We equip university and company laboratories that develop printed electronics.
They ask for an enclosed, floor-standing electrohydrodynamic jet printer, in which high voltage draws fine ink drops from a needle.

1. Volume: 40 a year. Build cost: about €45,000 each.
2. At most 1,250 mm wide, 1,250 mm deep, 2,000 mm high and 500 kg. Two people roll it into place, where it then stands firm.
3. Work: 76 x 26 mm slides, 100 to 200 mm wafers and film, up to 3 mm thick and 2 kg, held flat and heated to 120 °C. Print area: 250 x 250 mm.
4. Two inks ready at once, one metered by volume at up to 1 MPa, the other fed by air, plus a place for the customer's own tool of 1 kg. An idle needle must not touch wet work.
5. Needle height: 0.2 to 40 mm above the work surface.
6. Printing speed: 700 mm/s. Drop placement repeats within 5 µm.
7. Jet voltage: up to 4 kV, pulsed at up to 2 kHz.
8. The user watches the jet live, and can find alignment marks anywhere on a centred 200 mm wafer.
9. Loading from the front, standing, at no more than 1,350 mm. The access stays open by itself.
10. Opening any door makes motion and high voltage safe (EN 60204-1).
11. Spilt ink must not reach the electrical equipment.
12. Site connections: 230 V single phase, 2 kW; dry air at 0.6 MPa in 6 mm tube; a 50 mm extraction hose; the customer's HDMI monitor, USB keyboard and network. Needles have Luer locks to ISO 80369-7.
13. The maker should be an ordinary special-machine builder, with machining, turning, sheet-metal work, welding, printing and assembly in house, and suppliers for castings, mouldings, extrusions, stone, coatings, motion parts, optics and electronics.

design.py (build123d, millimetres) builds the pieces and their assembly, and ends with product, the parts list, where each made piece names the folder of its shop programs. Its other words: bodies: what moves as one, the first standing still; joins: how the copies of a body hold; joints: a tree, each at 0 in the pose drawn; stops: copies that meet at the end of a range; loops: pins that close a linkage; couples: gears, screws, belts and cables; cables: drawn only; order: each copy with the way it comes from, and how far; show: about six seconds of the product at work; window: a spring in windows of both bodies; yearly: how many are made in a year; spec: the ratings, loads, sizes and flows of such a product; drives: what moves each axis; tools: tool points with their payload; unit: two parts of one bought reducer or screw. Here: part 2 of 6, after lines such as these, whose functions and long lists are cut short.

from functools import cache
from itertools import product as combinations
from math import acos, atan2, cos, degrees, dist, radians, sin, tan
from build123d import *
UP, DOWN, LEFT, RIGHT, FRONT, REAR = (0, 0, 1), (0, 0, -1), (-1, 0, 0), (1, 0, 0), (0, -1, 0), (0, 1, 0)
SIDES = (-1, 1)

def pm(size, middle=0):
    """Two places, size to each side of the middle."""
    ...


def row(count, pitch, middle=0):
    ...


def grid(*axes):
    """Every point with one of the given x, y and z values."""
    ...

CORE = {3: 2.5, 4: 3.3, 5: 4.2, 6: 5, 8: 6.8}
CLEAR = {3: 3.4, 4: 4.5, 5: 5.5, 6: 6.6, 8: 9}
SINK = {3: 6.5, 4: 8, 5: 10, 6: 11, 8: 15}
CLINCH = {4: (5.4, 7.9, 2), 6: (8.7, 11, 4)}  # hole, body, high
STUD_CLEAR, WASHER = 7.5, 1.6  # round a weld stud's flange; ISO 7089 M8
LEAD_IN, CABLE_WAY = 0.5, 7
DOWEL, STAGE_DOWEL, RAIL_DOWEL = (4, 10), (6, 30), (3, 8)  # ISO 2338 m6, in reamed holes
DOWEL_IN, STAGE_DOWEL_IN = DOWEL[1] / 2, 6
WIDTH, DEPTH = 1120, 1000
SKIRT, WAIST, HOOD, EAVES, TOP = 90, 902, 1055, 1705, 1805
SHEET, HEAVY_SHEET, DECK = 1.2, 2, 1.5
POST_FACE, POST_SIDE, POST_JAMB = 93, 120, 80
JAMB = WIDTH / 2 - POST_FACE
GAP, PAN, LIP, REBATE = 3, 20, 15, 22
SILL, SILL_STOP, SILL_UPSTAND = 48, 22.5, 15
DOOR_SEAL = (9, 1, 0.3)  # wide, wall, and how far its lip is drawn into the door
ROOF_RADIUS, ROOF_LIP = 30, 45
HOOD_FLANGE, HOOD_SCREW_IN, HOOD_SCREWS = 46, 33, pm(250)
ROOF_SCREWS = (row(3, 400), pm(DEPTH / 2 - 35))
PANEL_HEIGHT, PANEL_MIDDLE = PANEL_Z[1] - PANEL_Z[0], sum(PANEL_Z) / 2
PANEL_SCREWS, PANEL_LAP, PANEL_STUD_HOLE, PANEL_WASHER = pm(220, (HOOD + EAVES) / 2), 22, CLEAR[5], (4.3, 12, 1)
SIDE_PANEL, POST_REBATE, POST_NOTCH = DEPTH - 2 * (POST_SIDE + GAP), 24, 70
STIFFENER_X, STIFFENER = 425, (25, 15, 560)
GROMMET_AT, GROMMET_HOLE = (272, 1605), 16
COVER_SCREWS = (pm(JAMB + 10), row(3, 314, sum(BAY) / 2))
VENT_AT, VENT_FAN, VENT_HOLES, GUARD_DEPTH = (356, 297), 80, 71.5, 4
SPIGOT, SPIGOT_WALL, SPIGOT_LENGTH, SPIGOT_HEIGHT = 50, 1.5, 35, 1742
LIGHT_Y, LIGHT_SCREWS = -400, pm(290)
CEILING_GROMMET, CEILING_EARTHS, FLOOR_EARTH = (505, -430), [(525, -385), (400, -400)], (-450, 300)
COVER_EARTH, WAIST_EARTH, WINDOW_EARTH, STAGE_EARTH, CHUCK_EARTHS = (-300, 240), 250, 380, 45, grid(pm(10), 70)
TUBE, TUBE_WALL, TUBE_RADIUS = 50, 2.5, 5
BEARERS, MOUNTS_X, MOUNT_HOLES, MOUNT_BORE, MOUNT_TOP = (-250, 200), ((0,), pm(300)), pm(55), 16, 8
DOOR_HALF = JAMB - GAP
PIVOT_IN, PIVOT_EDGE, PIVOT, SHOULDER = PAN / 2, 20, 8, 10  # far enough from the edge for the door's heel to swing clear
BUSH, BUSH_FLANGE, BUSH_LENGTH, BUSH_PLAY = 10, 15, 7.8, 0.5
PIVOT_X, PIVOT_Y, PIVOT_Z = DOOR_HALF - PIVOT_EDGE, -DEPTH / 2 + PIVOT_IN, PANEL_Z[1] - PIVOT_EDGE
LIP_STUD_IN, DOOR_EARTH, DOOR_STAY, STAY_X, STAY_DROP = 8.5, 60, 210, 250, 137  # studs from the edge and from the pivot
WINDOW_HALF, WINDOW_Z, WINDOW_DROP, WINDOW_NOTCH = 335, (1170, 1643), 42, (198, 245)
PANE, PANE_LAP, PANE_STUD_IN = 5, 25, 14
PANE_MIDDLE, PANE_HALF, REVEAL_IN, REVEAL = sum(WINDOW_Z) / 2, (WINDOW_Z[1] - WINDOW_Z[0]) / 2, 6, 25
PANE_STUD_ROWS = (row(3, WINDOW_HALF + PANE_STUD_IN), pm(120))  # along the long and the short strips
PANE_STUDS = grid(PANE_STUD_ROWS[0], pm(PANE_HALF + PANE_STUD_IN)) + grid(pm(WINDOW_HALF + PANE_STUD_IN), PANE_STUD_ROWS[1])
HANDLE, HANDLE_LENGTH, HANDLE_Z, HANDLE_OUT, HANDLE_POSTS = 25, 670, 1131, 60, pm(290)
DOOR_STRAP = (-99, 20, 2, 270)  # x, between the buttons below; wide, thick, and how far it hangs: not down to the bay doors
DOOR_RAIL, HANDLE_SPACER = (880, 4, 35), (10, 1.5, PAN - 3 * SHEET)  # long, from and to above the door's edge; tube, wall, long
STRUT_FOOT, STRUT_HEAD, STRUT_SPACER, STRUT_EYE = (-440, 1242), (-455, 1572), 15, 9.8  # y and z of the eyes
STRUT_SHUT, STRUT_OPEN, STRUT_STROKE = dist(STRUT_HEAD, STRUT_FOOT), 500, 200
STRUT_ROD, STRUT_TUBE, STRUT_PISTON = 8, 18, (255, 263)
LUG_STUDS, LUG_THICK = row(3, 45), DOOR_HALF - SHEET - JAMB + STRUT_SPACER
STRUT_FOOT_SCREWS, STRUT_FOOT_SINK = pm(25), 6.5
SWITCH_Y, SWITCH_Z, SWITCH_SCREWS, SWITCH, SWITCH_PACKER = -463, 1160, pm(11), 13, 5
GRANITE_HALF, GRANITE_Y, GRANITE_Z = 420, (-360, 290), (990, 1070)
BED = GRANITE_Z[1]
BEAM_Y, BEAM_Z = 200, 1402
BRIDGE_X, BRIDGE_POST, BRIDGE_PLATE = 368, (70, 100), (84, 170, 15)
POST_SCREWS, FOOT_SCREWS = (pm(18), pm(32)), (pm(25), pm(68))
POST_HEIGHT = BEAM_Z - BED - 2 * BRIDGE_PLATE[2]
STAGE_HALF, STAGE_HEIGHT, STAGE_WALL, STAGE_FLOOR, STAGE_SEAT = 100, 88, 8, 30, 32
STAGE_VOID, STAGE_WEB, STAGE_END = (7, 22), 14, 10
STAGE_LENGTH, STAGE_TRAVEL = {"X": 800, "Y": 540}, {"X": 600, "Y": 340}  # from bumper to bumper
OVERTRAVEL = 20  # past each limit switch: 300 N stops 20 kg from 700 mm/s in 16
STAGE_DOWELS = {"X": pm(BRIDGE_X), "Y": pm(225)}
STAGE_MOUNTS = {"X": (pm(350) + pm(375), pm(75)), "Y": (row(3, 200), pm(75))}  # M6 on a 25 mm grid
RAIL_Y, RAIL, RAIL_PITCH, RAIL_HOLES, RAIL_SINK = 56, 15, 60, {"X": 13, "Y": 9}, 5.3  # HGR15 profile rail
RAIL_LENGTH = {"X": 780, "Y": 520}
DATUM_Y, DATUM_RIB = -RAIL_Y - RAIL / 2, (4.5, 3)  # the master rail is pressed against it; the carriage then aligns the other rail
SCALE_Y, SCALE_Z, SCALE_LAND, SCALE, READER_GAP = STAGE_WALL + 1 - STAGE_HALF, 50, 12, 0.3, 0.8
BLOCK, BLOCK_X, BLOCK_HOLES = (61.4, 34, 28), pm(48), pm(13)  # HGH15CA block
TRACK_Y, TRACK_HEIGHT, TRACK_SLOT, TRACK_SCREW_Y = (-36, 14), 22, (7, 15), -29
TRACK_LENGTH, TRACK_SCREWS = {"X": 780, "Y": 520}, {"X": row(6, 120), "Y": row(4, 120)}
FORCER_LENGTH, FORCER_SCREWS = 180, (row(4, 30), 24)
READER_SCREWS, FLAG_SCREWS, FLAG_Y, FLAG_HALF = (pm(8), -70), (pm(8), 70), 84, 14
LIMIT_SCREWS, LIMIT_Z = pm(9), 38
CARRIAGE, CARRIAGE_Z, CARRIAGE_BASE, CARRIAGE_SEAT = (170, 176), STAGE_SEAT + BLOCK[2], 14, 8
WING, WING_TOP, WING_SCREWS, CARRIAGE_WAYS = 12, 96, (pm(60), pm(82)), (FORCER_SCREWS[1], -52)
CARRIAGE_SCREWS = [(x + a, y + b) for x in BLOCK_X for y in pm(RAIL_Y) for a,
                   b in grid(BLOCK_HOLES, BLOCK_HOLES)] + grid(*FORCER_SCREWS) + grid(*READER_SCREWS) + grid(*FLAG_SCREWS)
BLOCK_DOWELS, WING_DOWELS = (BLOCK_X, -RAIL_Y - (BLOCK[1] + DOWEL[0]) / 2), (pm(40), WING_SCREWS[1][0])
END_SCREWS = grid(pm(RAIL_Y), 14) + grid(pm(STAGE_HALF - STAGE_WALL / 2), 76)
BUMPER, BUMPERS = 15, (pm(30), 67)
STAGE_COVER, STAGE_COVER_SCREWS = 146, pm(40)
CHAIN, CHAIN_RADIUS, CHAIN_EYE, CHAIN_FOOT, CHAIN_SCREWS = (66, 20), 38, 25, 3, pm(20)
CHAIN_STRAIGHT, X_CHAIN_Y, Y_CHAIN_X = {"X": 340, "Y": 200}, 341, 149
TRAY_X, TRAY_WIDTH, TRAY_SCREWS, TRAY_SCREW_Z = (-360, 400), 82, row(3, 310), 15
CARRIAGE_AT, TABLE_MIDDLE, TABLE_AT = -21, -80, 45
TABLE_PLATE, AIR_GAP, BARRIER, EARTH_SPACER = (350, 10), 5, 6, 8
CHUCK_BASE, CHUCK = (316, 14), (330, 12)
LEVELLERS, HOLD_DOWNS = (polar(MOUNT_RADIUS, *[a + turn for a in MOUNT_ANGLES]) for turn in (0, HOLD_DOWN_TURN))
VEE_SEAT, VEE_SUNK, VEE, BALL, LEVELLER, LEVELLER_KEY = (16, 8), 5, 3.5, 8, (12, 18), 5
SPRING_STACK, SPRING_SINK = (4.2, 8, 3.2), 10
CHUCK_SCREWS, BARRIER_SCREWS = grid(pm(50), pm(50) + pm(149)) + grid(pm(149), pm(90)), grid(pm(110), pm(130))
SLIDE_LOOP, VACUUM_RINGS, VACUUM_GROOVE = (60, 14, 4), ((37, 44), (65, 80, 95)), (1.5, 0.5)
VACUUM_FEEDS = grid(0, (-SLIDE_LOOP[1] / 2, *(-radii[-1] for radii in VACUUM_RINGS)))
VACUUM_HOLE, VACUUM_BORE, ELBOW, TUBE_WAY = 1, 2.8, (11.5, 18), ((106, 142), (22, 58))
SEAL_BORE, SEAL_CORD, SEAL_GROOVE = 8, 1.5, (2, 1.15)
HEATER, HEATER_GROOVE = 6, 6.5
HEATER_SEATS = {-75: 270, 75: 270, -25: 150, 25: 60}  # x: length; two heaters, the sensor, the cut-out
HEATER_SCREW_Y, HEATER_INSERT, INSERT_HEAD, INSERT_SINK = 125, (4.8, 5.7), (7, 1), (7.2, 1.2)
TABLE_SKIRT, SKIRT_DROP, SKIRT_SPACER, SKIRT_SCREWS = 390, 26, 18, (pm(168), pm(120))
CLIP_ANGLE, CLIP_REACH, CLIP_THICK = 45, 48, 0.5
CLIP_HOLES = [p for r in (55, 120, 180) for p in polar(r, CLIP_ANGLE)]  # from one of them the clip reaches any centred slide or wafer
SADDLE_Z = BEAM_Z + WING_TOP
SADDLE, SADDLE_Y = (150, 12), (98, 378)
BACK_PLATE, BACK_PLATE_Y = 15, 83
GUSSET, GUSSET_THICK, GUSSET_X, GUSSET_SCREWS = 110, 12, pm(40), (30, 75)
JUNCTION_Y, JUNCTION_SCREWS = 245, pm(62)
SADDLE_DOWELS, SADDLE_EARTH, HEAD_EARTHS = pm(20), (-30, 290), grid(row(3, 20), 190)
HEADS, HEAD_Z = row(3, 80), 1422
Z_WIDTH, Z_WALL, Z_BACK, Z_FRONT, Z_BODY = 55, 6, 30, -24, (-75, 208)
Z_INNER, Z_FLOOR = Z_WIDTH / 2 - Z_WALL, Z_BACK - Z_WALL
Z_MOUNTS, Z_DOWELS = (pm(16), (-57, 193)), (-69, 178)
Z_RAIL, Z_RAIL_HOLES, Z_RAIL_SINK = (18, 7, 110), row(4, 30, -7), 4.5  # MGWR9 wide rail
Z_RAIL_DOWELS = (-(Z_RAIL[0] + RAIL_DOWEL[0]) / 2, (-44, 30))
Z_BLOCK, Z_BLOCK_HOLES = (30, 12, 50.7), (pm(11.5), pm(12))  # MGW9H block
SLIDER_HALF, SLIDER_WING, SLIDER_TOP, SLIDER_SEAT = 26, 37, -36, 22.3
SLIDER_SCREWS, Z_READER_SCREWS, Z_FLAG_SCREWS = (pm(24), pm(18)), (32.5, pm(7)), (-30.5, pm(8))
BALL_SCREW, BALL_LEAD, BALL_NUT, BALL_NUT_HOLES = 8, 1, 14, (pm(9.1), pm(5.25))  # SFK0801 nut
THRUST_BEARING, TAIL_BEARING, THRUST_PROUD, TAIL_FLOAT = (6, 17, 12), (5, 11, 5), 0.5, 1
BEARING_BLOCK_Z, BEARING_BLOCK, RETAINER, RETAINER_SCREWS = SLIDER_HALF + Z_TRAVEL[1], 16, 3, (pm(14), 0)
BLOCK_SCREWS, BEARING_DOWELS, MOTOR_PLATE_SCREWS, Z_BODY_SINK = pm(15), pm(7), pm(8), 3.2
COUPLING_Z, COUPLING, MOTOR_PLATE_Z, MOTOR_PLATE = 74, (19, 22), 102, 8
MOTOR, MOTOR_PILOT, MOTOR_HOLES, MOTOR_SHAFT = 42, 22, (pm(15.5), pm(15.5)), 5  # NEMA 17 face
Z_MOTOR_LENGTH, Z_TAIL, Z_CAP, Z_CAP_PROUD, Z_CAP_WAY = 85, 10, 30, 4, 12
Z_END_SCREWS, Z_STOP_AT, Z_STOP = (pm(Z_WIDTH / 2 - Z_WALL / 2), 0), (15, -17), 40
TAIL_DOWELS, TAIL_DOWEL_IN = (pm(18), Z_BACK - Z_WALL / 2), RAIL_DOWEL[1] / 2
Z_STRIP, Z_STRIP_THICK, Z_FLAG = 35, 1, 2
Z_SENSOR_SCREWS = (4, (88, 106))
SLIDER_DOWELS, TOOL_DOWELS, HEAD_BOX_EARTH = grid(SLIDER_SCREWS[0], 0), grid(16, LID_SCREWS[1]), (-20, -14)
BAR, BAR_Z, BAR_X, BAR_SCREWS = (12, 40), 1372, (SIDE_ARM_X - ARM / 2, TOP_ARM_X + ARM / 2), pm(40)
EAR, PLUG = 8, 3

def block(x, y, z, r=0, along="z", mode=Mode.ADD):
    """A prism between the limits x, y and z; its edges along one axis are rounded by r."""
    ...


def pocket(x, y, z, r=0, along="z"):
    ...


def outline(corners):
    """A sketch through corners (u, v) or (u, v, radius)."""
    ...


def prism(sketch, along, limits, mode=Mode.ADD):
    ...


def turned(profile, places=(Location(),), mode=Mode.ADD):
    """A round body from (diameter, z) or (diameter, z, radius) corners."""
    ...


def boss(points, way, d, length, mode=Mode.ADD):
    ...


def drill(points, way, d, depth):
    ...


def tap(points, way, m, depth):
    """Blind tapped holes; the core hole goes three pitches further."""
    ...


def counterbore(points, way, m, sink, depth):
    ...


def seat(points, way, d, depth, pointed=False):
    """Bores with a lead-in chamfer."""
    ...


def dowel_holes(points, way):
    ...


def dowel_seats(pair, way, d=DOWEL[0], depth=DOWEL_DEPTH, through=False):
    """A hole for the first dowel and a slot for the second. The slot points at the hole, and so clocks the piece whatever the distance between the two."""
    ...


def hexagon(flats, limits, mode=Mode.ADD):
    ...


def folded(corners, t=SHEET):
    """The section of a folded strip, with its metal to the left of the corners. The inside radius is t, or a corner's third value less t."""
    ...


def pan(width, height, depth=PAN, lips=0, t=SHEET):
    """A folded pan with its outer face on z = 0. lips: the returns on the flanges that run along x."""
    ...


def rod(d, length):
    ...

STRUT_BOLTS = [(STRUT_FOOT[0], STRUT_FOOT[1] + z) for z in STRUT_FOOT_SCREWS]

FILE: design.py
def hood_post():
    """From its outer corner, as at the front left. The side panel's lip lies on its rebate."""
    high = EAVES - HOOD
    prism(folded([(PAN, POST_SIDE + POST_REBATE), (PAN, POST_SIDE), (0, POST_SIDE), (0, 0), (POST_FACE, 0), (POST_FACE, POST_JAMB)], HEAVY_SHEET), "z", (0, high))
    for end in (0, high):
        pocket(pm(HEAVY_SHEET, PAN), pm(POST_REBATE, POST_SIDE), pm(POST_NOTCH, end))
    drill([(PAN, POST_SIDE + GAP + LIP_STUD_IN, z - HOOD) for z in PANEL_SCREWS], RIGHT, PANEL_STUD_HOLE, HEAVY_SHEET)


@cache
def make_rear_post():
    with BuildPart() as p:
        hood_post()
        drill([(WIDTH / 2 - COVER_SCREWS[0][1], 0, z - HOOD) for z in PANEL_SCREWS], REAR, CLINCH[4][0], HEAVY_SHEET)
    return p.part


@cache
def make_left_post():
    with BuildPart() as p:
        hood_post()
        drill([(POST_FACE, y + DEPTH / 2, z - HOOD) for y, z in [(PIVOT_Y, PIVOT_Z), *STRUT_BOLTS]], LEFT, CLINCH[6][0], HEAVY_SHEET)
    return p.part


@cache
def make_right_post():
    with BuildPart() as p:
        add(mirror(make_left_post(), Plane.YZ, mode=Mode.PRIVATE))
        drill([(-POST_FACE, SWITCH_Y + DEPTH / 2, SWITCH_Z + z - HOOD) for z in SWITCH_SCREWS], RIGHT, CLINCH[4][0], HEAVY_SHEET)
    return p.part


def hood_sill(length):
    """Its upstand is the stop for the door or panel above."""
    prism(folded([(SILL_STOP, SILL + SILL_UPSTAND), (SILL_STOP, SILL), (0, SILL), (0, 0), (HOOD_FLANGE, 0)]), "x", pm(length / 2))
    drill(grid(HOOD_SCREWS, HOOD_SCREW_IN, 0), UP, CLEAR[6], SHEET)


@cache
def make_hood_sill():
    with BuildPart() as p:
        hood_sill(2 * JAMB)
    return p.part


@cache
def make_hood_side_sill():
    with BuildPart() as p:
        hood_sill(DEPTH - 2 * POST_SIDE)
    return p.part


VENT_SCREWS = grid(pm(VENT_HOLES / 2, VENT_AT[0]), pm(VENT_HOLES / 2, VENT_AT[1]))


@cache
def make_ceiling():
    edge = WIDTH / 2 - SHEET - 0.5
    with BuildPart() as p:
        block(pm(edge - 2 * SHEET), pm(DEPTH / 2 - 0.8), (0, SHEET))
        prism(folded([(PAN, edge), (0, edge), (0, -edge), (PAN, -edge)]), "y", pm(DEPTH / 2 - ROOF_LIP - 5))
        drill(grid(*ROOF_SCREWS, 0) + [(x, y, 0) for x, y in VENT_SCREWS], UP, CLEAR[4], SHEET)
        drill(grid(LIGHT_SCREWS, LIGHT_Y, 0), UP, CLINCH[4][0], SHEET)
        drill([(*VENT_AT, 0)], UP, VENT_FAN - 4, SHEET)
        drill([(*CEILING_GROMMET, 0)], UP, GROMMET_HOLE, SHEET)
        drill([(x, y, 0) for x, y in CEILING_EARTHS], UP, 4, SHEET)
    return p.part


ROOF_HEIGHT = TOP - EAVES - SHEET


@cache
def make_roof():
    y = DEPTH / 2
    with BuildPart() as p:
        prism(folded([(y - ROOF_LIP, 0), (y, 0), (y, ROOF_HEIGHT, ROOF_RADIUS), (-y, ROOF_HEIGHT, ROOF_RADIUS), (-y, 0), (ROOF_LIP - y, 0)]), "x",
              pm(WIDTH / 2 - SHEET))
        drill(grid(*ROOF_SCREWS, 0), UP, CLINCH[4][0], SHEET)
        drill([(VENT_AT[0], y, SPIGOT_HEIGHT - EAVES - SHEET)], FRONT, SPIGOT - 2 * SPIGOT_WALL, SHEET)
    return p.part


@cache
def make_roof_end():
    y = DEPTH / 2
    with BuildPart() as p:
        prism(outline([(-y, 0, 2 * SHEET), (y, 0, 2 * SHEET), (y, ROOF_HEIGHT, ROOF_RADIUS), (-y, ROOF_HEIGHT, ROOF_RADIUS)]), "x", pm(SHEET / 2))
    return p.part


@cache
def make_spigot():
    """Takes a 50 mm extraction hose."""
    with BuildPart() as p:
        boss([(0, 0, 0)], UP, SPIGOT, SPIGOT_LENGTH)
        drill([(0, 0, 0)], UP, SPIGOT - 2 * SPIGOT_WALL, SPIGOT_LENGTH)
    return p.part


@cache
def make_side_panel():
    """x is up. Studs in its lips pass through wide holes in the posts, so that its seams can be set even."""
    with BuildPart() as p:
        pan(PANEL_HEIGHT, SIDE_PANEL, lips=LIP)
        drill([(z - PANEL_MIDDLE, y, PAN) for z, y in grid(PANEL_SCREWS, pm(SIDE_PANEL / 2 - LIP_STUD_IN))], DOWN, 4, SHEET)
    return p.part


@cache
def make_rear_panel():
    """It laps over the posts and comes off from outside, which opens the way to the side panels' rear nuts."""
    edge = PANEL_HEIGHT / 2
    with BuildPart() as p:
        block(pm(JAMB + PANEL_LAP), pm(edge - 2 * SHEET), (0, SHEET))
        prism(folded([(LIP - edge, PAN), (-edge, PAN), (-edge, 0), (edge, 0), (edge, PAN), (edge - LIP, PAN)]), "x", pm(JAMB - GAP))
        drill([(x, z - PANEL_MIDDLE, 0) for x, z in grid(COVER_SCREWS[0], PANEL_SCREWS)], UP, CLEAR[5], SHEET)
        drill([(GROMMET_AT[0], GROMMET_AT[1] - PANEL_MIDDLE, 0)], UP, GROMMET_HOLE, SHEET)
    return p.part


def angle(foot, web, length):
    """A folded angle along x, with its foot on z = 0."""
    prism(folded([(0, web), (0, 0), (foot, 0)]), "x", pm(length / 2))


@cache
def make_panel_stiffener():
    with BuildPart() as p:
        angle(*STIFFENER)
    return p.part


def window_outline():
    low, high = (z - PANEL_MIDDLE for z in WINDOW_Z)
    half = [(WINDOW_HALF, low, 2), (WINDOW_HALF, high, 2), (WINDOW_NOTCH[1], high, 2), (WINDOW_NOTCH[0], high - WINDOW_DROP, 2)]
    return outline(half + [(-x, y, r) for x, y, r in half[::-1]])


@cache
def make_window_door():
    with BuildPart() as p:
        pan(2 * DOOR_HALF, PANEL_HEIGHT, lips=LIP)
        prism(window_outline(), "z", (0, SHEET), Mode.SUBTRACT)
        drill(grid(HANDLE_POSTS, HANDLE_Z - PANEL_MIDDLE, 0), UP, CLEAR[6], SHEET)
        for s in SIDES:
            drill([(s * DOOR_HALF, PIVOT_Z - PANEL_MIDDLE, PIVOT_IN)], (-s, 0, 0), BUSH, SHEET)
            drill([(s * DOOR_HALF, STRUT_HEAD[1] + z - PANEL_MIDDLE, PIVOT_IN) for z in LUG_STUDS], (-s, 0, 0), 4, SHEET)
        drill([(-WINDOW_EARTH, PANEL_HEIGHT / 2 - LIP_STUD_IN, PAN)], DOWN, 4, SHEET)
    return p.part


@cache
def make_door_rail():
    """Closes the window door's lower edge to a box behind the handle."""
    length, (low, high) = DOOR_RAIL[0], (y - PANEL_HEIGHT / 2 for y in DOOR_RAIL[1:])
    with BuildPart() as p:
        prism(folded([(high, SHEET), (high, PAN - SHEET), (low, PAN - SHEET)]), "x", pm(length / 2))
        drill(grid(HANDLE_POSTS, HANDLE_Z - PANEL_MIDDLE, PAN - SHEET), DOWN, CLEAR[6], SHEET)
    return p.part


@cache
def make_handle_spacer():
    d, wall, length = HANDLE_SPACER
    with BuildPart() as p:
        boss([(0, 0, 0)], UP, d, length)
        drill([(0, 0, 0)], UP, d - 2 * wall, length)
    return p.part


@cache
def make_pane():
    with BuildPart() as p:
        block(pm(WINDOW_HALF + PANE_LAP), pm(PANE_HALF + PANE_LAP), (0, PANE), 6)
        drill([(x, y, 0) for x, y in PANE_STUDS], UP, STUD_CLEAR, PANE)
    return p.part


def pane_strip(length, studs):
    """It clamps the pane, and its web is the window's reveal."""
    angle(REVEAL_IN + PANE_LAP, REVEAL, length)
    drill(grid(studs, REVEAL_IN + PANE_STUD_IN, 0), UP, CLEAR[5], SHEET)


@cache
def make_long_pane_strip():
    with BuildPart() as p:
        pane_strip(2 * (WINDOW_HALF + PANE_LAP), PANE_STUD_ROWS[0])
    return p.part


@cache
def make_short_pane_strip():
    with BuildPart() as p:
        pane_strip(2 * (PANE_HALF - REVEAL_IN) - 1, PANE_STUD_ROWS[1])
    return p.part


@cache
def make_handle():
    with BuildPart() as p:
        boss([(-HANDLE_LENGTH / 2, 0, 0)], RIGHT, HANDLE, HANDLE_LENGTH)
        tap(grid(HANDLE_POSTS, HANDLE / 2, 0), FRONT, 6, 15)
        for s in SIDES:
            tap([(s * HANDLE_LENGTH / 2, 0, 0)], (-s, 0, 0), 6, 12)
    return p.part


@cache
def make_handle_post():
    """From the door toward the bar, which lies in its hollow end."""
    with BuildPart() as p:
        block(pm(9), (7 - HANDLE_OUT, 0), pm(9))
        drill([(-9, -HANDLE_OUT, 0)], RIGHT, HANDLE, 18)
        drill([(0, 0, 0)], FRONT, CLEAR[6], HANDLE_OUT)
    return p.part


@cache
def make_handle_cap():
    with BuildPart() as p:
        turned([(0, -10), (6, -10), (6, 0), (HANDLE, 0), (HANDLE, 6, 4), (0, 6)])
    return p.part


@cache
def make_door_strap():
    """Webbing drawn tight round the handle, as it hangs when the door is shut."""
    _, wide, thick, hang = DOOR_STRAP
    with BuildPart() as p:
        boss([(-wide / 2, 0, 0)], RIGHT, HANDLE + 2 * thick, wide)
        block(pm(wide / 2), pm(thick), (-hang, 0))
        drill([(-wide / 2, 0, 0)], RIGHT, HANDLE, wide)
    return p.part


def lug_outline():
    studs, end = PIVOT_Y - STRUT_HEAD[0], LUG_STUDS[-1] + 15
    half = [(studs - 7, end, 3), (studs + 7, end, 3), (studs + 7, 12, 8), (10, 12, 6)]
    return outline(half + [(y, -z, r) for y, z, r in half[::-1]])


@cache
def make_strut_lug():
    """From the gas spring's eye; its long foot spreads the load along the door's flange."""
    with BuildPart() as p:
        prism(lug_outline(), "x", pm(LUG_THICK / 2))
        drill([(-LUG_THICK / 2, 0, 0)], RIGHT, 6, LUG_THICK)
        drill(grid(-LUG_THICK / 2, PIVOT_Y - STRUT_HEAD[0], LUG_STUDS), RIGHT, CLEAR[4], LUG_THICK)
    return p.part


@cache
def make_strut_foot():
    """From the jamb, at the gas spring's lower eye."""
    with BuildPart() as p:
        block((0, STRUT_SPACER), pm(9), pm(STRUT_FOOT_SCREWS[1] + 10), 3, "x")
        drill([(0, 0, 0)], RIGHT, 6, STRUT_SPACER)
        counterbore(grid(STRUT_SPACER, 0, STRUT_FOOT_SCREWS), LEFT, 6, STRUT_FOOT_SINK, STRUT_SPACER)
    return p.part


def strut_eye(z):
    boss([(-STRUT_EYE / 2, 0, z)], RIGHT, 16, STRUT_EYE)
    drill([(-STRUT_EYE / 2, 0, z)], RIGHT, PIVOT + 0.1, STRUT_EYE)


@cache
def make_strut_rod():
    with BuildPart() as p:
        turned([(0, 6), (STRUT_ROD, 6), (STRUT_ROD, STRUT_PISTON[0]), *grid(STRUT_TUBE - 2.1, STRUT_PISTON), (0, STRUT_PISTON[1])])
        strut_eye(0)
    return p.part


@cache
def make_strut_tube():
    gland, guide, bore = STRUT_PISTON[0] - (STRUT_OPEN - STRUT_SHUT), STRUT_ROD + 0.1, STRUT_TUBE - 2
    with BuildPart() as p:
        turned([(guide, gland - 20), (STRUT_TUBE, gland - 20), (STRUT_TUBE, STRUT_SHUT - 26), (7, STRUT_SHUT - 24), (7, STRUT_SHUT - 6), (0, STRUT_SHUT - 6),
                (0, STRUT_SHUT - 32), (bore, STRUT_SHUT - 32), (bore, gland), (guide, gland)])
        strut_eye(STRUT_SHUT)
    return p.part


@cache
def make_door_seal():
    """A V profile, whose lip the gas springs fold with a few of their 16 N. The gaps along the door's other edges let in the exhaust fan's air."""
    wide, wall, pressed = DOOR_SEAL
    top, low, tip = SILL_UPSTAND, SILL_UPSTAND - wide, PAN - SILL_STOP - pressed
    with BuildPart() as p:
        prism(outline([(0, top), (-2 * wall, top), (tip, low), (tip + wall, low), (-wall, top - wall), (-wall, low), (0, low)]), "x", pm(DOOR_HALF - 5))
    return p.part


@cache
def make_door_switch():
    with BuildPart() as p:
        block(pm(SWITCH / 2), pm(13), pm(18), 2, "x")
        drill(grid(SWITCH / 2, 0, SWITCH_SCREWS), LEFT, CLEAR[4], SWITCH)
    return p.part


@cache
def make_door_magnet():
    with BuildPart() as p:
        block(pm(SWITCH / 2), (0, 18), pm(18), 2, "y")
    return p.part


@cache
def make_light():
    with BuildPart() as p:
        block(pm(LIGHT_SCREWS[1] - 10), pm(15), (-14, 0), 4, "x")
        block(pm(LIGHT_SCREWS[1] + 10), pm(10), (-2, 0))
        drill(grid(LIGHT_SCREWS, 0, 0), DOWN, CLEAR[4], 2)
    return p.part


@cache
def make_inlet(thread, bore, depth):
    with BuildPart() as p:
        turned([(0, -12), (thread, -12), (thread, 0), (thread + 2, 0), (thread + 2, 22, 4), (0, 22)])
        hexagon(thread + 4, (0, 5))
        drill([(0, 0, 22)], DOWN, bore, depth)
    return p.part


# Granite and bridge

STAGE_BOLTS = [(-v, TABLE_MIDDLE + u) for u, v in grid(*STAGE_MOUNTS["Y"])]
FOOT_BOLTS = [(x + a, BEAM_Y + b) for x in pm(BRIDGE_X) for a, b in grid(*FOOT_SCREWS)]
Y_CHAIN_BOLTS = grid(pm(CHAIN_SCREWS[1], Y_CHAIN_X), TABLE_MIDDLE)
INSERTS = [(6, STAGE_BOLTS), (8, FOOT_BOLTS), (4, Y_CHAIN_BOLTS)]
MOUNT_BOLTS = [(x, y) for y, xs in zip(BEARERS, MOUNTS_X) for x in xs]
GRANITE_DOWELS = [(grid(0, pm(STAGE_DOWELS["Y"][1], TABLE_MIDDLE)), STAGE_DOWEL[1] - STAGE_DOWEL_IN), (grid(pm(BRIDGE_X), BEAM_Y), STAGE_DOWEL_IN)]


@cache
def make_granite():
    """Lapped, with bonded steel inserts and dowel bushes; its face is z = 0."""
    with BuildPart() as p:
        block(pm(GRANITE_HALF), GRANITE_Y, (GRANITE_Z[0] - BED, 0), 4)
        chamfer(p.edges().group_by(Axis.Z)[-1], 1.5)
        for m, points in INSERTS:
            drill([(x, y, 0) for x, y in points], DOWN, m, 3 * m)
        for points, depth in GRANITE_DOWELS:
            seat([(x, y, 0) for x, y in points], DOWN, STAGE_DOWEL[0], depth)
        drill([(x, y, GRANITE_Z[0] - BED) for x, y in MOUNT_BOLTS], UP, 8, 24)
    return p.part


@cache
def make_mount():
    """Its elastomer is bonded to both halves. A screw goes up through the bearer and the hollow stem into the granite."""
    high = GRANITE_Z[0] - WAIST
    with BuildPart() as p:
        block(pm(68), pm(TUBE / 2), (0, 8), 6)
        turned([(0, 8), (TUBE, 8), (TUBE, 45), (24, 45), (24, high - 20), (80, high - 16), (80, high, 3), (0, high)])
        hexagon(36, (48, 60))
        drill(grid(MOUNT_HOLES, 0, 0), UP, CLEAR[6], 8)
        drill([(0, 0, 0)], UP, MOUNT_BORE, high - MOUNT_TOP)
        drill([(0, 0, 0)], UP, CLEAR[8], high)
    return p.part


@cache
def make_bridge_post():
    with BuildPart() as p:
        block(pm(BRIDGE_POST[0] / 2), pm(BRIDGE_POST[1] / 2), (0, POST_HEIGHT))
        tap(grid(*POST_SCREWS, 0), UP, 8, 22)
        tap(grid(*POST_SCREWS, POST_HEIGHT), DOWN, 8, 22)
        for z, way in ((0, UP), (POST_HEIGHT, DOWN)):
            seat([(0, 0, z)], way, STAGE_DOWEL[0], 10, pointed=True)
    return p.part


def bridge_plate():
    wide, deep, thick = BRIDGE_PLATE
    block(pm(wide / 2), pm(deep / 2), (0, thick), 3)
    counterbore(grid(*POST_SCREWS, thick), DOWN, 8, 8.5, thick)
    seat([(0, 0, thick)], DOWN, STAGE_DOWEL[0], thick)


@cache
def make_bridge_foot():
    """Used upside down."""
    with BuildPart() as p:
        bridge_plate()
        drill(grid(*FOOT_SCREWS, 0), UP, CLEAR[8], BRIDGE_PLATE[2])
    return p.part


@cache
def make_bridge_cap():
    with BuildPart() as p:
        bridge_plate()
        drill([(u - BRIDGE_X, v, 0) for u, v in grid(*STAGE_MOUNTS["X"]) if u > 0], UP, 6, BRIDGE_PLATE[2])
    return p.part


# Linear motor stages

STAGE_SEATS, STAGE_DOWEL_SEATS = (pm(10, RAIL_Y), TRACK_Y), {axis: grid(xs, 0, 0) for axis, xs in STAGE_DOWELS.items()}


def stage_section(stock=0):
    """The extrusion's outline and its three voids; stock is left on the underside, the seats, the datum and the scale's land."""
    inner, top, rib, (under, over) = STAGE_HALF - STAGE_WALL, STAGE_SEAT + stock, STAGE_SEAT + DATUM_RIB[1], pm(SCALE_LAND / 2, SCALE_Z)
    seats = [c for a, b in STAGE_SEATS for c in ((b, STAGE_FLOOR), (b, top), (a, top), (a, STAGE_FLOOR))]
    master = [(10 - RAIL_Y, STAGE_FLOOR), (10 - RAIL_Y, top), *grid(DATUM_Y + stock, (top, rib)), *grid(DATUM_Y - DATUM_RIB[0], (rib, STAGE_FLOOR))]
    land = [(-inner, under), *grid(SCALE_Y + stock, (under, over)), (-inner, over)]
    rim = [(-STAGE_HALF, -stock), (STAGE_HALF, -stock), (STAGE_HALF, STAGE_HEIGHT), (inner, STAGE_HEIGHT), (inner, STAGE_FLOOR), *seats, *master,
           (-inner, STAGE_FLOOR), *land, (-inner, STAGE_HEIGHT), (-STAGE_HALF, STAGE_HEIGHT)]
    low, high = STAGE_VOID
    spans = [(-inner, -RAIL_Y - STAGE_WEB / 2), pm(RAIL_Y - STAGE_WEB / 2), (RAIL_Y + STAGE_WEB / 2, inner)]
    return rim, [[(a, low), (b, low), (b, high), (a, high)] for a, b in spans]


def limit_places(axis):
    return pm(STAGE_TRAVEL[axis] / 2 - OVERTRAVEL + FLAG_HALF)


def trough(axis):
    half, (rim, voids) = STAGE_LENGTH[axis] / 2, stage_section()
    prism(outline(rim), "x", pm(half))
    for void in voids:
        prism(outline(void), "x", pm(half), Mode.SUBTRACT)
    tap(grid(row(RAIL_HOLES[axis], RAIL_PITCH), pm(RAIL_Y), STAGE_SEAT), DOWN, 4, 12)
    drill(grid(TRACK_SCREWS[axis], TRACK_SCREW_Y, STAGE_SEAT), DOWN, 4, STAGE_SEAT - STAGE_VOID[1])
    drill(grid(*STAGE_MOUNTS[axis], STAGE_FLOOR), DOWN, SINK[6], STAGE_FLOOR - STAGE_VOID[1])
    drill(grid(*STAGE_MOUNTS[axis], 0), UP, CLEAR[6], STAGE_VOID[0])
    dowel_seats(STAGE_DOWEL_SEATS[axis], UP, STAGE_DOWEL[0], STAGE_VOID[0], through=True)
    drill([(x + dx, STAGE_HALF, LIMIT_Z) for x in limit_places(axis) for dx in LIMIT_SCREWS], FRONT, CLEAR[3], STAGE_WALL)
    for s in SIDES:
        tap([(s * half, y, z) for y, z in END_SCREWS], (-s, 0, 0), 4, 12)


@cache
def make_x_beam():
    with BuildPart() as p:
        trough("X")
        drill(grid(TRAY_SCREWS, STAGE_HALF, TRAY_SCREW_Z), FRONT, 4, STAGE_WALL)
    return p.part


@cache
def make_y_base():
    with BuildPart() as p:
        trough("Y")
    return p.part


@cache
def make_stage_end():
    with BuildPart() as p:
        block(pm(STAGE_END / 2), pm(STAGE_HALF), (0, STAGE_HEIGHT))
        drill([(-STAGE_END / 2, y, z) for y, z in END_SCREWS], RIGHT, CLEAR[4], STAGE_END)
        drill(grid(-STAGE_END / 2, *BUMPERS), RIGHT, 5, STAGE_END)
        drill([(-STAGE_END / 2, FLAG_Y, LIMIT_Z)], RIGHT, CABLE_WAY, STAGE_END)
        drill([(-STAGE_END / 2, 0, STAGE_EARTH)], RIGHT, 4, STAGE_END)
        tap(grid(0, STAGE_COVER_SCREWS, STAGE_HEIGHT), DOWN, 4, 9)
    return p.part


def stage_cover(axis):
    half, edge = STAGE_LENGTH[axis] / 2, STAGE_COVER / 2
    block(pm(half + STAGE_END), pm(edge - 2 * SHEET), (0, SHEET))
    prism(folded([(edge, -7), (edge, SHEET), (-edge, SHEET), (-edge, -7)]), "x", pm(half - 2))
    drill(grid(pm(half + STAGE_END / 2), STAGE_COVER_SCREWS, 0), UP, CLEAR[4], SHEET)


@cache
def make_x_cover():
    with BuildPart() as p:
        stage_cover("X")
    return p.part


@cache
def make_y_cover():
    with BuildPart() as p:
        stage_cover("Y")
    return p.part


CARRIAGE_POCKETS = [(pm(CARRIAGE[0] / 2), pm(CARRIAGE[1] / 2 - WING)), (pm(15), pm(CARRIAGE[1] / 2))]  # between the wings, and the cable way through them


@cache
def make_carriage():
    """Its wings rise past the cover on both sides. The master rail's blocks are pressed against two dowels."""
    high = WING_TOP - CARRIAGE_Z
    with BuildPart() as p:
        block(pm(CARRIAGE[0] / 2), pm(CARRIAGE[1] / 2), (0, high))
        for x, y in CARRIAGE_POCKETS:
            pocket(x, y, (CARRIAGE_BASE, high))
        counterbore([(x, y, CARRIAGE_BASE) for x, y in CARRIAGE_SCREWS], DOWN, 4, CARRIAGE_BASE - CARRIAGE_SEAT, CARRIAGE_BASE)
        tap(grid(*WING_SCREWS, high), DOWN, 5, 14)
        dowel_holes(grid(*WING_DOWELS, high), DOWN)
        dowel_holes(grid(*BLOCK_DOWELS, 0), UP)
        drill(grid(0, CARRIAGE_WAYS, 0), UP, 18, CARRIAGE_BASE)
    return p.part


def rail_section(width, height, play=0):
    """A profile rail with a ball groove in each side."""
    w, groove = width / 2 + play, 0.1 * min(width, 2 * height)
    half = [(w, 0), (w, 0.45 * height + play), (w - groove, 0.55 * height + play), (w - groove, 0.7 * height - play), (w, 0.8 * height - play),
            (w, height + play)]
    return outline(half + [(-y, z) for y, z in half[::-1]])


@cache
def make_rail(axis):
    holes = grid(row(RAIL_HOLES[axis], RAIL_PITCH), 0, RAIL)
    with BuildPart() as p:
        prism(rail_section(RAIL, RAIL), "x", pm(RAIL_LENGTH[axis] / 2))
        drill(holes, DOWN, CLEAR[4], RAIL)
        drill(holes, DOWN, 7.5, RAIL_SINK)
    return p.part


@cache
def make_block():
    long, wide, high = BLOCK
    with BuildPart() as p:
        block(pm(20), pm(wide / 2), (4.3, high))
        block(pm(long / 2), pm(wide / 2 - 0.5), (4.5, high - 1))  # end caps and wipers
        prism(rail_section(RAIL, RAIL, 0.03), "x", pm(long / 2), Mode.SUBTRACT)
        drill(grid(BLOCK_HOLES, BLOCK_HOLES, high), DOWN, 4, 5)
    return p.part


@cache
def make_track(axis):
    half, holes = TRACK_LENGTH[axis] / 2, grid(TRACK_SCREWS[axis], TRACK_SCREW_Y, TRACK_HEIGHT)
    with BuildPart() as p:
        block(pm(half), TRACK_Y, (0, TRACK_HEIGHT))
        pocket(pm(half), (TRACK_SCREW_Y + 7, TRACK_Y[1]), TRACK_SLOT)
        counterbore(holes, DOWN, 4, 4.5, TRACK_HEIGHT)
    return p.part


@cache
def make_forcer():
    with BuildPart() as p:
        block(pm(FORCER_LENGTH / 2), (TRACK_SCREW_Y + 8, TRACK_Y[1] + 1), (TRACK_SLOT[0] + 0.8, TRACK_SLOT[1] - 0.8))
        block(pm(FORCER_LENGTH / 2), pm(9, FORCER_SCREWS[1]), (2, BLOCK[2]))
        drill(grid(*FORCER_SCREWS, BLOCK[2]), DOWN, 4, 7)
    return p.part


@cache
def make_scale(length):
    with BuildPart() as p:
        block(pm(length / 2), pm(4), (0, SCALE))
    return p.part


@cache
def make_read_head():
    with BuildPart() as p:
        block(pm(15), (SCALE_Y + SCALE + READER_GAP, READER_SCREWS[1] + 5), (-20, 0), 1)
        drill(grid(*READER_SCREWS, 0), DOWN, 4, 7)
    return p.part


@cache
def make_limit_flag():
    with BuildPart() as p:
        prism(folded([(FLAG_Y + HEAVY_SHEET / 2, -14), (FLAG_Y + HEAVY_SHEET / 2, 0), (FLAG_SCREWS[1] - 7, 0)], HEAVY_SHEET), "x", pm(FLAG_HALF))
        drill(grid(*FLAG_SCREWS, 0), DOWN, CLINCH[4][0], HEAVY_SHEET)
    return p.part


@cache
def make_limit_sensor():
    """From the wall that it is screwed to."""
    slot = FLAG_Y + STAGE_WALL - STAGE_HALF
    with BuildPart() as p:
        block(pm(13), (-14, 0), (-4, 4))
        block(pm(3), (-14, 0), (4, 15))
        pocket(pm(3), pm(3, slot), (5, 15))
        drill(grid(LIMIT_SCREWS, 0, 0), FRONT, 3, 8)
    return p.part


@cache
def make_bumper():
    with BuildPart() as p:
        turned([(0, -8), (5, -8), (5, 0), (12, 0), (12, BUMPER, 2), (0, BUMPER)])
    return p.part


@cache
def make_chain_end():
    """It is screwed down at the origin; the links join it toward -x."""
    wide, high = CHAIN
    with BuildPart() as p:
        block(pm(10), pm(wide / 2), (0, CHAIN_FOOT))
        for s in SIDES:
            prism(outline([(0, 10), (0, -CHAIN_EYE, 9), (high, -CHAIN_EYE, 9), (high, 10)]), "y", pm(2, s * (wide / 2 - 2)))
        drill(grid(0, CHAIN_SCREWS, 0), UP, CLEAR[4], CHAIN_FOOT)
    return p.part


TRAY_Z = SADDLE_Z + SADDLE[1] - 2 * CHAIN_RADIUS


@cache
def make_chain_tray():
    """From the beam's rear face, with its floor at z = 0."""
    screws = BEAM_Z + TRAY_SCREW_Z - TRAY_Z
    with BuildPart() as p:
        prism(folded([(TRAY_WIDTH, 14), (TRAY_WIDTH, 0), (0, 0), (0, screws - 9)], HEAVY_SHEET), "x", TRAY_X)
        drill(grid(TRAY_SCREWS, 0, screws), REAR, CLEAR[4], HEAVY_SHEET)
        drill(grid(0, pm(CHAIN_SCREWS[1], X_CHAIN_Y - BEAM_Y - STAGE_HALF), 0), DOWN, CLINCH[4][0], HEAVY_SHEET)
    return p.part


# Table

TABLE_SCREWS, HEATER_SCREWS = grid(*WING_SCREWS[::-1]), grid(tuple(HEATER_SEATS), HEATER_SCREW_Y)
TABLE_DOWEL_SEATS = [(-v, u, 0) for u, v in grid(*WING_DOWELS)]
TABLE_WINDOWS = [(*limits, (0, TABLE_PLATE[1]), 10) for limits in ((pm(60), pm(115)), TUBE_WAY)]


@cache
def make_table_plate():
    size, thick = TABLE_PLATE
    with BuildPart() as p:
        block(pm(size / 2), pm(size / 2), (0, thick), 6)
        for window in TABLE_WINDOWS:
            pocket(*window)
        counterbore([(x, y, thick) for x, y in TABLE_SCREWS], DOWN, 5, 5.4, thick)
        dowel_seats(TABLE_DOWEL_SEATS, UP)
        seat([(x, y, thick) for x, y in LEVELLERS], DOWN, VEE_SEAT[0] + 0.05, VEE_SUNK)
        drill([(x, y, 0) for x, y in grid(*SKIRT_SCREWS) + grid(pm(CHAIN_SCREWS[1], Y_CHAIN_X), 0) + HOLD_DOWNS], UP, 4, thick)
    return p.part


@cache
def make_vee_seat():
    """Its groove runs along x."""
    d, high = VEE_SEAT
    with BuildPart() as p:
        add(rod(d, high))
        prism(outline([(0, high - VEE), (VEE, high), (-VEE, high)]), "x", pm(d), Mode.SUBTRACT)
    return p.part


@cache
def make_leveller():
    """From the middle of its ball."""
    d, length = LEVELLER
    with BuildPart() as p:
        Sphere(BALL / 2)
        turned([(0, 0), (BALL + 1, 0), (d, 2), (d, length), (0, length)])
        hexagon(LEVELLER_KEY, (length - 5, length), Mode.SUBTRACT)
    return p.part


@cache
def make_table_skirt():
    """Upside down, as it is folded."""
    with BuildPart() as p:
        pan(TABLE_SKIRT, TABLE_SKIRT, SKIRT_DROP)
        pocket(pm(CHUCK_BASE[0] / 2 + 3), pm(CHUCK_BASE[0] / 2 + 3), (0, SHEET), 6)
        drill(grid(*SKIRT_SCREWS, 0), UP, CLEAR[4], SHEET)
    return p.part

@cache
def make_heat_barrier():
    with BuildPart() as p:
        block(pm(CHUCK_BASE[0] / 2), pm(CHUCK_BASE[0] / 2), (0, BARRIER), 6)
        for points, d in ((LEVELLERS + VACUUM_FEEDS, 14), (HOLD_DOWNS + CHUCK_EARTHS, 10), (BARRIER_SCREWS, CLEAR[5])):
            drill([(x, y, 0) for x, y in points], UP, d, BARRIER)
        for d, depth in ((HEATER_INSERT[0], BARRIER), INSERT_SINK):
            drill([(x, y, BARRIER) for x, y in HEATER_SCREWS], DOWN, d, depth)
    return p.part


@cache
def make_heater_insert():
    """From under its head, which carries the set screw's thrust into the barrier; the knurl keeps it from turning."""
    (knurl, length), (head, high) = HEATER_INSERT, INSERT_HEAD
    with BuildPart() as p:
        turned([(3, high), (head, high), (head, 0), (knurl, 0), (knurl, high - length + 0.4), (knurl - 0.8, high - length), (3, high - length)])
    return p.part


def ring_grooves(middles, radii, size, level):
    """Round grooves of a width and a depth in a face that looks up."""
    with BuildSketch(Plane.XY.offset(level)) as rings, Locations(*middles):
        for r in sorted(radii, reverse=True):
            Circle(r + size[0] / 2)
            Circle(r - size[0] / 2, mode=Mode.SUBTRACT)
    extrude(rings.sketch, -size[1], mode=Mode.SUBTRACT)


SEAL_RADIUS = (SEAL_BORE + SEAL_CORD) / 2
HEATER_POCKETS = [(pm(HEATER_GROOVE / 2, x), (CHUCK_BASE[0] / 2 - length - 4, CHUCK_BASE[0]), (0, HEATER), 3.2) for x, length in HEATER_SEATS.items()]


@cache
def make_chuck_base():
    """Above, a seal round each vacuum feed; below, grooves in which heaters and probes lie in heat-transfer paste."""
    size, thick = CHUCK_BASE
    with BuildPart() as p:
        block(pm(size / 2), pm(size / 2), (0, thick), 6)
        ring_grooves(VACUUM_FEEDS, [SEAL_RADIUS], SEAL_GROOVE, thick)
        for groove in HEATER_POCKETS:
            pocket(*groove)
        counterbore([(x, y, 0) for x, y in CHUCK_SCREWS], UP, 4, 4.5, thick)
        drill([(x, y, 0) for x, y in LEVELLERS], UP, LEVELLER[0], thick)  # M12 x 1
        counterbore([(x, y, thick) for x, y in HOLD_DOWNS], DOWN, 5, SPRING_SINK, thick)  # wide, for the chuck's growth
        drill([(x, y, 0) for x, y in VACUUM_FEEDS], UP, CORE[5], thick)
        tap([(x, y, 0) for x, y in VACUUM_FEEDS], UP, 5, 6)
        tap([(x, y, 0) for x, y in CHUCK_EARTHS + BARRIER_SCREWS], UP, 4, 8)
    return p.part


@cache
def make_chuck():
    """The jet's counter-electrode: its black nickel conducts."""
    (size, thick), (wide, deep), (long, across, corner) = CHUCK, VACUUM_GROOVE, SLIDE_LOOP
    with BuildPart() as p:
        block(pm(size / 2), pm(size / 2), (0, thick), 4)
        with BuildSketch(Plane.XY.offset(thick)) as loop:
            RectangleRounded(long + wide, across + wide, corner + wide / 2)
            RectangleRounded(long - wide, across - wide, corner - wide / 2, mode=Mode.SUBTRACT)
        extrude(loop.sketch, -deep, mode=Mode.SUBTRACT)
        for radii in VACUUM_RINGS:
            ring_grooves([(0, 0)], radii, VACUUM_GROOVE, thick)
            pocket(pm(wide / 2), (-radii[0], -radii[-1]), (thick - deep, thick))
        drill([(x, y, 0) for x, y in VACUUM_FEEDS], UP, VACUUM_HOLE, thick)
        drill([(x, y, 0) for x, y in VACUUM_FEEDS], UP, VACUUM_BORE, thick - 3)
        tap([(x, y, 0) for x, y in CHUCK_SCREWS], UP, 4, 8)
        tap([(x, y, thick) for x, y in CLIP_HOLES], DOWN, 3, 7)
        drill([(x, y, 0) for x, y in LEVELLERS], UP, CLEAR[6], thick)
        drill([(x, y, 0) for x, y in HOLD_DOWNS], UP, CLEAR[8], thick)
    return p.part


@cache
def make_chuck_seal():
    with BuildPart() as p:
        Torus(SEAL_RADIUS, SEAL_CORD / 2)
    return p.part


@cache
def make_earth_clip():
    """A cranked spring tongue, which points along y and bears on the work with its tip."""
    with BuildPart() as p:
        prism(outline([(-5, 0), (7, 0), (12, 2.5), (CLIP_REACH, 0), (CLIP_REACH, CLIP_THICK), (12, 2.5 + CLIP_THICK), (7, CLIP_THICK), (-5, CLIP_THICK)]), "x", pm(4))
        drill([(0, 0, 0)], UP, CLEAR[3], CLIP_THICK)
    return p.part


@cache
def make_fitting():
    """Swivel elbow, M5 to 4 mm tube, which leaves along x."""
    high, reach = ELBOW
    with BuildPart() as p:
        turned([(0, -4), (5, -4), (5, 0), (9, 0), (9, high + 5), (0, high + 5)])
        boss([(0, 0, high)], RIGHT, 8, reach)
        drill([(0, 0, -4)], UP, 2.5, high + 6)
        drill([(0, 0, high)], RIGHT, 2, reach)
        drill([(reach, 0, high)], LEFT, 4, 12)
    return p.part


# X carriage

BACK_PLATE_SCREWS = grid(GUSSET_X, (SADDLE_Z + SADDLE[1] / 2, *(SADDLE_Z + SADDLE[1] + z for z in GUSSET_SCREWS)))
GUSSET_BOLTS, SADDLE_DOWEL_SEATS = grid(GUSSET_X, tuple(SADDLE_Y[0] + y for y in GUSSET_SCREWS)), grid(*WING_DOWELS, 0)


@cache
def make_saddle():
    """From the middle of the carriage."""
    wide, thick = SADDLE
    front, rear = (y - BEAM_Y for y in SADDLE_Y)
    with BuildPart() as p:
        block(pm(wide / 2), (front, rear), (0, thick))
        counterbore(grid(*WING_SCREWS, thick), DOWN, 5, 5.4, thick)
        counterbore([(x, y - BEAM_Y, 0) for x, y in GUSSET_BOLTS], UP, 5, 5.4, thick)
        drill(grid(0, pm(CHAIN_SCREWS[1], X_CHAIN_Y - BEAM_Y), 0) + grid(JUNCTION_SCREWS, JUNCTION_Y - BEAM_Y, 0), UP, 4, thick)
        tap(grid(GUSSET_X, front, thick / 2), REAR, 5, 13)
        tap([(x, y - BEAM_Y, thick) for x, y in (SADDLE_EARTH, *HEAD_EARTHS)], DOWN, 4, 7)
        dowel_seats(SADDLE_DOWEL_SEATS, UP)
        seat(grid(SADDLE_DOWELS, front, thick / 2), REAR, DOWEL[0], DOWEL_IN + 1, pointed=True)
    return p.part


@cache
def make_gusset():
    with BuildPart() as p:
        prism(outline([(0, 0), (GUSSET, 0), (GUSSET, 20), (20, GUSSET), (0, GUSSET)]), "x", pm(GUSSET_THICK / 2))
        tap(grid(0, 0, GUSSET_SCREWS), REAR, 5, 13)
        tap(grid(0, GUSSET_SCREWS, 0), UP, 5, 12)
    return p.part


Z_BOLTS = [(x + dx, z) for x in HEADS for dx, z in grid(*Z_MOUNTS)]
BACK_DOWEL_SEATS, Z_DOWEL_SEATS = grid(SADDLE_DOWELS, BACK_PLATE, SADDLE_Z + SADDLE[1] / 2 - HEAD_Z), [grid(x, 0, Z_DOWELS) for x in HEADS]


@cache
def make_back_plate():
    """From its front face, at the height of the sliders."""
    with BuildPart() as p:
        block(pm(HEADS[-1] + Z_WIDTH / 2), (0, BACK_PLATE), Z_BODY)
        counterbore([(x, 0, z - HEAD_Z) for x, z in BACK_PLATE_SCREWS], REAR, 5, 5.4, BACK_PLATE)
        counterbore([(x, BACK_PLATE, z) for x, z in Z_BOLTS], FRONT, 4, 4.6, BACK_PLATE)
        drill(grid(BAR_SCREWS, 0, BAR_Z - HEAD_Z), REAR, 5, BACK_PLATE)
        dowel_seats(BACK_DOWEL_SEATS, FRONT)
        for pair in Z_DOWEL_SEATS:
            dowel_seats(pair, REAR)
    return p.part


@cache
def make_junction_box():
    with BuildPart() as p:
        block(pm(JUNCTION_SCREWS[1] - EAR), pm(26), (0, 34), 4)
        block(pm(JUNCTION_SCREWS[1] + EAR), pm(12), (0, 2), 3)
        drill(grid(JUNCTION_SCREWS, 0, 0), UP, CLEAR[4], 2)
        boss(grid(row(5, 20), pm(12), 34), UP, 12, 6)
    return p.part


# Z slides

Z_BODY_SCREWS = grid(BLOCK_SCREWS, BEARING_BLOCK_Z + BEARING_BLOCK / 2) + grid(MOTOR_PLATE_SCREWS, MOTOR_PLATE_Z + MOTOR_PLATE / 2)
Z_BEARING_DOWELS = grid(BEARING_DOWELS, BEARING_BLOCK_Z + BEARING_BLOCK / 2)
BEARING_DOWEL_SEATS, TAIL_DOWEL_SEATS = grid(BEARING_DOWELS, Z_FLOOR, BEARING_BLOCK / 2), grid(*TAIL_DOWELS, 0)
Z_CHANNEL = (pm(Z_INNER), (Z_FRONT, Z_FLOOR), Z_BODY)
Z_CAP_POCKET = (pm(Z_INNER), (Z_FRONT - Z_STRIP_THICK - 0.1, Z_FLOOR), (0, Z_CAP - 6), 4.5)


@cache
def make_z_body():
    with BuildPart() as p:
        block(pm(Z_WIDTH / 2), (Z_FRONT, Z_BACK), Z_BODY)
        pocket(*Z_CHANNEL)
        drill(grid(0, Z_BACK, Z_RAIL_HOLES), FRONT, 3, Z_WALL)
        drill(grid(Z_MOUNTS[0], Z_BACK, Z_MOUNTS[1]), FRONT, 4, Z_WALL)
        seat([(x, Z_BACK, z) for x, z in grid(0, Z_DOWELS) + Z_BEARING_DOWELS], FRONT, DOWEL[0], Z_WALL)
        seat(grid(Z_RAIL_DOWELS[0], Z_BACK, Z_RAIL_DOWELS[1]), FRONT, RAIL_DOWEL[0], Z_WALL)  # the rail's datum
        counterbore([(x, Z_BACK, z) for x, z in Z_BODY_SCREWS], FRONT, 3, Z_BODY_SINK, Z_WALL)
        drill(grid(-Z_WIDTH / 2, *Z_SENSOR_SCREWS), RIGHT, 3, Z_WALL)
        tap(grid(*Z_END_SCREWS, Z_BODY[0]), UP, 3, 8)
        seat(grid(*TAIL_DOWELS, Z_BODY[0]), UP, RAIL_DOWEL[0], TAIL_DOWEL_IN + 1, pointed=True)
        tap(grid(*Z_END_SCREWS, Z_BODY[1]), DOWN, 3, 12)
    return p.part


@cache
def make_z_rail():
    wide, high, long = Z_RAIL
    holes = grid(row(len(Z_RAIL_HOLES), 30), 0, high)
    with BuildPart() as p:
        prism(rail_section(wide, high), "x", pm(long / 2))
        drill(holes, DOWN, 3.5, high)
        drill(holes, DOWN, 6, Z_RAIL_SINK)
    return p.part


@cache
def make_z_block():
    wide, high, long = Z_BLOCK
    with BuildPart() as p:
        block(pm(long / 2 - 6), pm(wide / 2), (2.9, high))
        block(pm(long / 2), pm(wide / 2 - 0.4), (3, high - 0.5))
        prism(rail_section(*Z_RAIL[:2], 0.03), "x", pm(long / 2), Mode.SUBTRACT)
        drill(grid(*Z_BLOCK_HOLES[::-1], high), DOWN, 3, 3.2)
    return p.part


SLIDER_BACK = Z_FLOOR - Z_BLOCK[1]
SLIDER_CHANNEL = (pm(Z_STRIP / 2 + 0.5), (SLIDER_TOP, Z_FRONT + 1), pm(SLIDER_HALF))
SLIDER_STEPS = [((s * (Z_INNER - 0.5), s * SLIDER_WING), (Z_FRONT - 1, SLIDER_BACK), pm(SLIDER_HALF)) for s in SIDES]


@cache
def make_z_slider():
    """The cover strip runs between its wings."""
    floor, under = SLIDER_CHANNEL[1][1], SLIDER_STEPS[0][1][0]
    with BuildPart() as p:
        block(pm(SLIDER_WING), (SLIDER_TOP, SLIDER_BACK), pm(SLIDER_HALF))
        for cut in (SLIDER_CHANNEL, *SLIDER_STEPS):
            pocket(*cut)
        drill([(0, 0, -SLIDER_HALF)], UP, BALL_SCREW + 2.5, 2 * SLIDER_HALF)
        seat([(0, 0, -SLIDER_HALF)], UP, BALL_NUT + 0.1, 13)
        tap(grid(*BALL_NUT_HOLES, -SLIDER_HALF), UP, 3, 7)
        counterbore(grid(Z_BLOCK_HOLES[0], floor, Z_BLOCK_HOLES[1]), REAR, 3, SLIDER_BACK - SLIDER_SEAT - floor, SLIDER_BACK - floor)
        drill(grid(SLIDER_SCREWS[0], SLIDER_TOP, SLIDER_SCREWS[1]), REAR, 4, under - SLIDER_TOP)
        counterbore(grid(Z_READER_SCREWS[0], SLIDER_TOP, Z_READER_SCREWS[1]), REAR, 3, 3.5, under - SLIDER_TOP)
        tap(grid(-SLIDER_WING, *Z_FLAG_SCREWS), RIGHT, 3, 7)
        dowel_holes([(x, SLIDER_TOP, z) for x, z in SLIDER_DOWELS], REAR)
    return p.part


RETAINER_Z = BEARING_BLOCK_Z + BEARING_BLOCK + THRUST_PROUD  # the retainer bears on the outer rings alone, and so preloads the pair
THRUST_Z = RETAINER_Z - THRUST_BEARING[2]


@cache
def make_ball_screw():
    tail, journal, end = Z_BODY[0], THRUST_BEARING[0], COUPLING_Z + COUPLING[1] / 2 - 1
    with BuildPart() as p:
        turned([(0, tail - TAIL_BEARING[2]), (TAIL_BEARING[0], tail - TAIL_BEARING[2]), (TAIL_BEARING[0], tail), (6.5, tail), (6.5, tail + 0.5),
                (BALL_SCREW, tail + 0.5), (BALL_SCREW, THRUST_Z), (journal, THRUST_Z),
                (journal, RETAINER_Z + 6), (MOTOR_SHAFT, RETAINER_Z + 6), (MOTOR_SHAFT, end), (0, end)])
    return p.part


@cache
def make_ball_nut():
    with BuildPart() as p:
        boss([(0, 0, 0)], DOWN, 27, 4)
        block(pm(14), pm(9), (-4, 0), mode=Mode.INTERSECT)
        boss([(0, 0, 0)], UP, BALL_NUT, 12)
        drill([(0, 0, -4)], UP, BALL_SCREW + 0.1, 16)
        drill(grid(*BALL_NUT_HOLES, 0), DOWN, CLEAR[3], 4)
    return p.part


def z_partition(thick):
    block(pm(Z_INNER - 0.1), (Z_FRONT, Z_FLOOR), (0, thick), 1)
